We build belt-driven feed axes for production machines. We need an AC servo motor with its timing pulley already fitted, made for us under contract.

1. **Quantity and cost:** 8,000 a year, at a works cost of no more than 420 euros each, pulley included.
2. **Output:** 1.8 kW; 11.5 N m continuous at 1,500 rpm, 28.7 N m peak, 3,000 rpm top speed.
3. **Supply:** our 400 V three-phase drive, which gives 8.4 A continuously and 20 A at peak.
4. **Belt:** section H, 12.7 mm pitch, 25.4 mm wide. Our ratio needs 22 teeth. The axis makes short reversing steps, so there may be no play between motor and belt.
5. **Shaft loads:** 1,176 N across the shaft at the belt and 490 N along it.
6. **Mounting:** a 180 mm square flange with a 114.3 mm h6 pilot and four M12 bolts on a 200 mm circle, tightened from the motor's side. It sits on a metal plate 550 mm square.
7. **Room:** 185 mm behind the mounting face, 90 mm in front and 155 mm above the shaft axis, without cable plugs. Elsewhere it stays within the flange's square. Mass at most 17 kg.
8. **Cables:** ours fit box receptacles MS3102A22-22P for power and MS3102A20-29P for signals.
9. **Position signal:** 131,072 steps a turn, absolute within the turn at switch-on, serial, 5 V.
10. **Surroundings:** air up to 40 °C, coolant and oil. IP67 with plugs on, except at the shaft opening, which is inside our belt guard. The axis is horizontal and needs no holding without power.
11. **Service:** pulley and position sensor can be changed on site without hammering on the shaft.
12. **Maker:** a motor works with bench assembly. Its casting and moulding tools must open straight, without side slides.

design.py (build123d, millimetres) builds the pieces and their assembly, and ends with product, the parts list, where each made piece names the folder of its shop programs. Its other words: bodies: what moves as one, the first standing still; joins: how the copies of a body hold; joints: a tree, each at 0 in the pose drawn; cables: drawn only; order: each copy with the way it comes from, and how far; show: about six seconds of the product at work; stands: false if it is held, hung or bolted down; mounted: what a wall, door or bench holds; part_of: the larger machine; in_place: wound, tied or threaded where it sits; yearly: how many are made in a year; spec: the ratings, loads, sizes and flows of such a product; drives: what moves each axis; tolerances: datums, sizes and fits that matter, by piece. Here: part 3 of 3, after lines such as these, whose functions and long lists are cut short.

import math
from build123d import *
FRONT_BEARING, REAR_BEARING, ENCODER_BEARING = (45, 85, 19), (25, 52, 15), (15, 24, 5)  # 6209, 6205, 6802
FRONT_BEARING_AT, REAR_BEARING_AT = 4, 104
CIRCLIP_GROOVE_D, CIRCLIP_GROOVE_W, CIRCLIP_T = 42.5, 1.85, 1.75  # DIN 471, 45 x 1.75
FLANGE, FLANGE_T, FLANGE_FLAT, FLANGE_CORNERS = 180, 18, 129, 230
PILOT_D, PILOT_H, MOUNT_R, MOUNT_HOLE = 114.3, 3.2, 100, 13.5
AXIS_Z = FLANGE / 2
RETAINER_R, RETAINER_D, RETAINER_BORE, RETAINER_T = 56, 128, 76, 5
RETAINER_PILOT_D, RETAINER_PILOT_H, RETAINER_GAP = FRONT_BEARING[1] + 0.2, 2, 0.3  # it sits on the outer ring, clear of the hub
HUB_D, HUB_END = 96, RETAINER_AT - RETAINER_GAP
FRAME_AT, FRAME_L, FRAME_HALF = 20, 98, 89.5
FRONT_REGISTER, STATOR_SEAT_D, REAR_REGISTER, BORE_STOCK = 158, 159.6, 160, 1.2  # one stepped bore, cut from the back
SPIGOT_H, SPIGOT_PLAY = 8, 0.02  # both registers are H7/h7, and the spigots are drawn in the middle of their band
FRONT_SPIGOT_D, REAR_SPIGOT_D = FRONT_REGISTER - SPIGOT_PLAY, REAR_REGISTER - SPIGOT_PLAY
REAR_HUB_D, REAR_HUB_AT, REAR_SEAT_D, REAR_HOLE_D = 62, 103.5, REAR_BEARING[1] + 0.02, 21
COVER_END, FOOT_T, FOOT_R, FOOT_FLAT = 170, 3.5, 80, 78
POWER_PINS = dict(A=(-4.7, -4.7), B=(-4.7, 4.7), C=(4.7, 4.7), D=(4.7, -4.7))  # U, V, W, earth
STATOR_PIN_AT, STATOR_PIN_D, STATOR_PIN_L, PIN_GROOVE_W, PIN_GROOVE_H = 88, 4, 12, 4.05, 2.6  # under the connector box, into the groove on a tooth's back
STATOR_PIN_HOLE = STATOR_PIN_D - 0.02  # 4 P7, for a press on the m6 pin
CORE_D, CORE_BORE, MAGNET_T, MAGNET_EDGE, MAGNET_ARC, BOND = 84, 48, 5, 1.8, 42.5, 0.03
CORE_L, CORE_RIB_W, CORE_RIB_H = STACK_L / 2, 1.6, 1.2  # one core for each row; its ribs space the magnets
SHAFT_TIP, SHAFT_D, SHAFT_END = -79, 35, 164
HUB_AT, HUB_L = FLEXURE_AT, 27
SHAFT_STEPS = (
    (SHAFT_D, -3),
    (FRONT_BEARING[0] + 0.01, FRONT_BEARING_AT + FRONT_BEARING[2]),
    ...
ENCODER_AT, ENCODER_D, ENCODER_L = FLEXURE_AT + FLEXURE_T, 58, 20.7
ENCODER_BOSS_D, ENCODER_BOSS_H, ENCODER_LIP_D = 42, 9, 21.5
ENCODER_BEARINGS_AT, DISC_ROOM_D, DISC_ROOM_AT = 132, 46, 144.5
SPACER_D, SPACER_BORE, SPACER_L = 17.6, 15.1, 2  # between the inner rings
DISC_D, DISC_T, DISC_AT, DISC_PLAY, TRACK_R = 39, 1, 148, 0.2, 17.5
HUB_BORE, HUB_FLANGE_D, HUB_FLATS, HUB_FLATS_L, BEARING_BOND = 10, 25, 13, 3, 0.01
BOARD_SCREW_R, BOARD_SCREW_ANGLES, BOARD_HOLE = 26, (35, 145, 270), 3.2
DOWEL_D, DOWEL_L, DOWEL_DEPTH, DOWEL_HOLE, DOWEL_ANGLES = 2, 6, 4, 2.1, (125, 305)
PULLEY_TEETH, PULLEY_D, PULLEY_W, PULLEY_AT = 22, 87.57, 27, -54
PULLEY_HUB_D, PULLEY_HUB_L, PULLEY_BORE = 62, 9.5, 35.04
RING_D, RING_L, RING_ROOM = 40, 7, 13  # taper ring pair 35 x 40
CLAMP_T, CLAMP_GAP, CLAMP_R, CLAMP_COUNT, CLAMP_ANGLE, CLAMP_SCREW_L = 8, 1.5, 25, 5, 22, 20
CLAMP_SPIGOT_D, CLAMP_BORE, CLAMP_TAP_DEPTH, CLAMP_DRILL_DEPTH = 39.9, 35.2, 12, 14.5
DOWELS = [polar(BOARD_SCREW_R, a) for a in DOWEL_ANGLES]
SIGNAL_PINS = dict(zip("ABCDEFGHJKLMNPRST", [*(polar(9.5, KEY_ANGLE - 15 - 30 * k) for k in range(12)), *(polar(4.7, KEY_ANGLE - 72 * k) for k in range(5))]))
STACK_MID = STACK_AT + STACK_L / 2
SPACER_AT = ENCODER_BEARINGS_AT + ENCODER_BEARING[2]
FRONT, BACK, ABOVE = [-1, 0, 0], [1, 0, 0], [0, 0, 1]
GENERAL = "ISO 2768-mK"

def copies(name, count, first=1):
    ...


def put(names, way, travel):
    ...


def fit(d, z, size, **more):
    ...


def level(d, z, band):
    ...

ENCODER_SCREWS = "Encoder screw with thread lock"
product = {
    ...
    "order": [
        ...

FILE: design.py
        {"group": "encoder", "steps": [
            {"put": ["Encoder body-1"]},
            put("Encoder LED-1", FRONT, 20),
            put(copies("Board dowel", 2), BACK, 10),
            put("@spindle", BACK, 30),
            put("Code disc-1", BACK, 15),  # its track is centred to 0.002 under a microscope as the hub turns, and then its glue is cured by light
            put("@board unit", BACK, 15),
            put(copies(ENCODER_SCREWS, 3, 9), BACK, 15),
            put("Encoder flexure-1", FRONT, 15),
            put(copies(ENCODER_SCREWS, 4), FRONT, 15),
        ]},
        {"group": "cover", "steps": [  # the harness is soldered to the receptacle first
            {"put": ["Encoder cover-1"]},
            put("Signal gasket-1", ABOVE, 15),
            put(["Signal receptacle-1", "Signal insert-1", *copies("Signal pin", len(SIGNAL_PINS))], ABOVE, 25),
            put(copies("Signal screw with thread lock", 4), ABOVE, 35),
        ]},
        {"group": "pulley", "steps": [{"put": ["Timing pulley-1"]}, put("Pulley flange-1", FRONT, 20), put("Pulley flange-2", BACK, 15)]},
        {"group": "bracket", "steps": [{"put": ["Rear bracket-1"]}, put("Wave washer-1", FRONT, 25), put("Frame O-ring-1", FRONT, 25)]},
        {"put": ["Front flange-1"]},

        put("Flange O-ring-1", BACK, 15),
        put("@rotor", BACK, 115),
        put(copies("Retainer screw with thread lock", 4), BACK, 155),  # crosswise to 1.2 N m and no more: they draw the retainer on to the outer ring, not on to the hub
        put("@stator", BACK, 150),
        put("@bracket", BACK, 70),
        put(copies("Tie bolt washer", 4), BACK, 15),
        put(copies("Tie bolt", 4), BACK, 130),
        put("Earth lug-1", ABOVE, 15),
        put("Earth washer-1", ABOVE, 15),
        put("Earth screw-1", ABOVE, 20),
        put("Box gasket-1", ABOVE, 15),
        put("Connector box-1", ABOVE, 30),
        put("Power gasket-1", ABOVE, 15),
        put(["Power receptacle-1", "Power insert-1", *copies("Power pin", len(POWER_PINS))], ABOVE, 30),
        put(copies("Power screw with thread lock", 4), ABOVE, 65),
        put("@encoder", BACK, 45),
        # Phasing, also after a change of encoder: 4 A from U to V and W pulls the rotor on to a pole; the hub is turned by its flats until the encoder
        # reads zero, and held while the nut is tightened; the body is trimmed in the flexure's slots. What offset is left against the back EMF is stored on the board.
        put("Encoder nut washer-1", BACK, 15),
        put("Encoder nut-1", BACK, 15),
        put(copies(ENCODER_SCREWS, 4, 5), BACK, 40),
        put("Encoder cap-1", BACK, 20),
        put("Cover O-ring-1", BACK, 50),
        put("Harness plug-1", ABOVE, 15),
        put("Harness clip-1", BACK, 15),
        put(copies("Cap screw with thread lock", 2), BACK, 25),
        put("@cover", BACK, 50),
        put(copies("Cover screw with thread lock", 4), BACK, 20),
        put("Rating plate-1", ABOVE, 10),
        put("@pulley", FRONT, 65),
        put(["Outer taper ring-1", "Inner taper ring-1"], FRONT, 35),
        put("Clamp plate-1", FRONT, 30),
        put(copies("Clamp washer", CLAMP_COUNT), FRONT, 15),
        put(copies("Clamp screw", CLAMP_COUNT), FRONT, 35),
    ],
    "show": [
        {"move": {"shaft": 720}, "seconds": 2},
        {"move": {"shaft": 810}, "seconds": 0.7},
        {"move": {"shaft": 900}, "seconds": 0.7},
        {"move": {"shaft": 0}, "seconds": 2.6},
    ],
    "tolerances": {
        "Front flange": {"general": GENERAL, "datums": [[0, PILOT_D / 2 + 5, 0], [PILOT_D / 2, 0, -1]], "features": [
            fit(PILOT_D, -1, "h6"), fit(FRONT_SPIGOT_D, FRAME_AT + SPIGOT_H - 2, "js7", position=0.03), fit(FRONT_BEARING[1], HUB_END - 9, "H7", position=0.03),
            level(FRONT_BEARING[1] - 4, FRONT_BEARING_AT, 0.04), level(FRONT_BEARING[1] + 5, HUB_END, 0.04)]},
        "Bearing retainer": {"general": GENERAL, "datums": [[0, RETAINER_R, 0], [RETAINER_PILOT_D / 2, 0, 1]], "features": [
            fit(RETAINER_PILOT_D, 1, "JS9"), level(FRONT_BEARING[1] - 4, RETAINER_PILOT_H, 0.04)]},
        "Frame": {"general": GENERAL, "datums": [[0, REAR_REGISTER / 2 + 5, FRAME_L], [STATOR_SEAT_D / 2, 0, STACK_MID - FRAME_AT]], "features": [
            fit(STATOR_SEAT_D, STACK_MID - FRAME_AT, [-0.04, 0]), fit(FRONT_REGISTER, SPIGOT_H, "H7", position=0.035), fit(REAR_REGISTER, FRAME_L - SPIGOT_H, "H7", position=0.035),
            {"at": [0, FRAME_HALF - 4, STATOR_PIN_AT - FRAME_AT], "d": STATOR_PIN_HOLE, "size": "H7"}]},
        "Rear bracket": {"general": GENERAL, "datums": [[0, REAR_REGISTER / 2 + 5, 0], [REAR_SPIGOT_D / 2, 0, 2 - SPIGOT_H]], "features": [
            fit(REAR_SPIGOT_D, 2 - SPIGOT_H, "js7"), fit(REAR_SEAT_D, -6, "JS7", position=0.03)]},
        "Shaft": {"general": GENERAL, "datums": [[FRONT_BEARING[0] / 2 + 2, 0, SHAFT_STEPS[1][1]], [SHAFT_STEPS[1][0] / 2, 0, FRONT_BEARING_AT + 9]], "features": [
            fit(SHAFT_D, SHAFT_TIP / 2, [0, 0.01], position=0.02, ra=0.8),
            fit(SHAFT_STEPS[1][0], FRONT_BEARING_AT + 9, "js5", ra=0.4), fit(SHAFT_STEPS[5][0], REAR_BEARING_AT + 7, "js5", ra=0.4),
            fit(SHAFT_STEPS[3][0], STACK_MID, "js5", ra=0.8), fit(SHAFT_STEPS[7][0], HUB_AT + 10, "js5", position=0.02, ra=0.8),
            level(CIRCLIP_GROOVE_D + 1, FRONT_BEARING_AT - CIRCLIP_GROOVE_W, 0.05)]},
        "Rotor core": {"general": GENERAL, "features": [fit(CORE_BORE, CORE_L / 2, "JS6")]},
        "Encoder body": {"general": GENERAL, "datums": [[0, BOARD_SCREW_R, ENCODER_L], [ENCODER_BEARING[1] / 2 + BEARING_BOND, 0, SPACER_AT - ENCODER_AT]], "features": [
            fit(ENCODER_BEARING[1] + 2 * BEARING_BOND, SPACER_AT - ENCODER_AT, "JS7"), level(ENCODER_LIP_D + 1, ENCODER_BEARINGS_AT - ENCODER_AT, 0.05),
            *[{"at": [*p, ENCODER_L - 2], "d": DOWEL_D, "size": "JS7", "position": 0.05} for p in DOWELS]]},
        "Encoder hub": {"general": GENERAL, "datums": [[HUB_BORE / 2 + 1.2, 0, 0], [HUB_BORE / 2, 0, HUB_L / 2]], "features": [
            fit(HUB_BORE, HUB_L / 2, "H7"), fit(ENCODER_BEARING[0] - 2 * BEARING_BOND, SPACER_AT - HUB_AT, "js7", position=0.02),
            level(ENCODER_BEARING[0] + 1, SPACER_AT + SPACER_L + ENCODER_BEARING[2] - HUB_AT, 0.05), level(HUB_FLANGE_D - 4, DISC_AT - HUB_AT, 0.05)]},
        "Timing pulley": {"general": GENERAL, "features": [fit(PULLEY_BORE, PULLEY_W / 2, "H7"), fit(RING_D, RING_ROOM / 2 - PULLEY_HUB_L, "H7", position=0.02, ra=1.6)]},
        "Clamp plate": {"general": GENERAL, "features": [fit(CLAMP_SPIGOT_D, CLAMP_T + 4, "h9"), fit(CLAMP_BORE, CLAMP_T, "H9")]},
    },
    "spec": {
        "size": [COVER_END - SHAFT_TIP, FLANGE, 230],
        "ip": 67,  # with the mating plugs on; it does not hold at the shaft, which has only a narrow gap and the bearing's seals
        "grams": 15900,  # 14.6 kg for the motor, and an estimate of 1.3 kg for the pulley and its clamp
        "volts": 400,
        "watts": 1800,
        "rpm": 3000,
        "mates": [["Front flange-1", "PCD 200"]],
        "loads": [
            {"joint": "shaft", "newton_metres": 28.7},
            {"on": "Timing pulley-1", "newtons": 1176, "way": [0, 0, -1], "at": [PULLEY_AT + PULLEY_W / 2, 0, AXIS_Z + PULLEY_D / 2]},
            {"on": "Shaft-1", "newtons": 490, "way": BACK, "at": [SHAFT_TIP, 0, AXIS_Z]},
        ],
    },
}
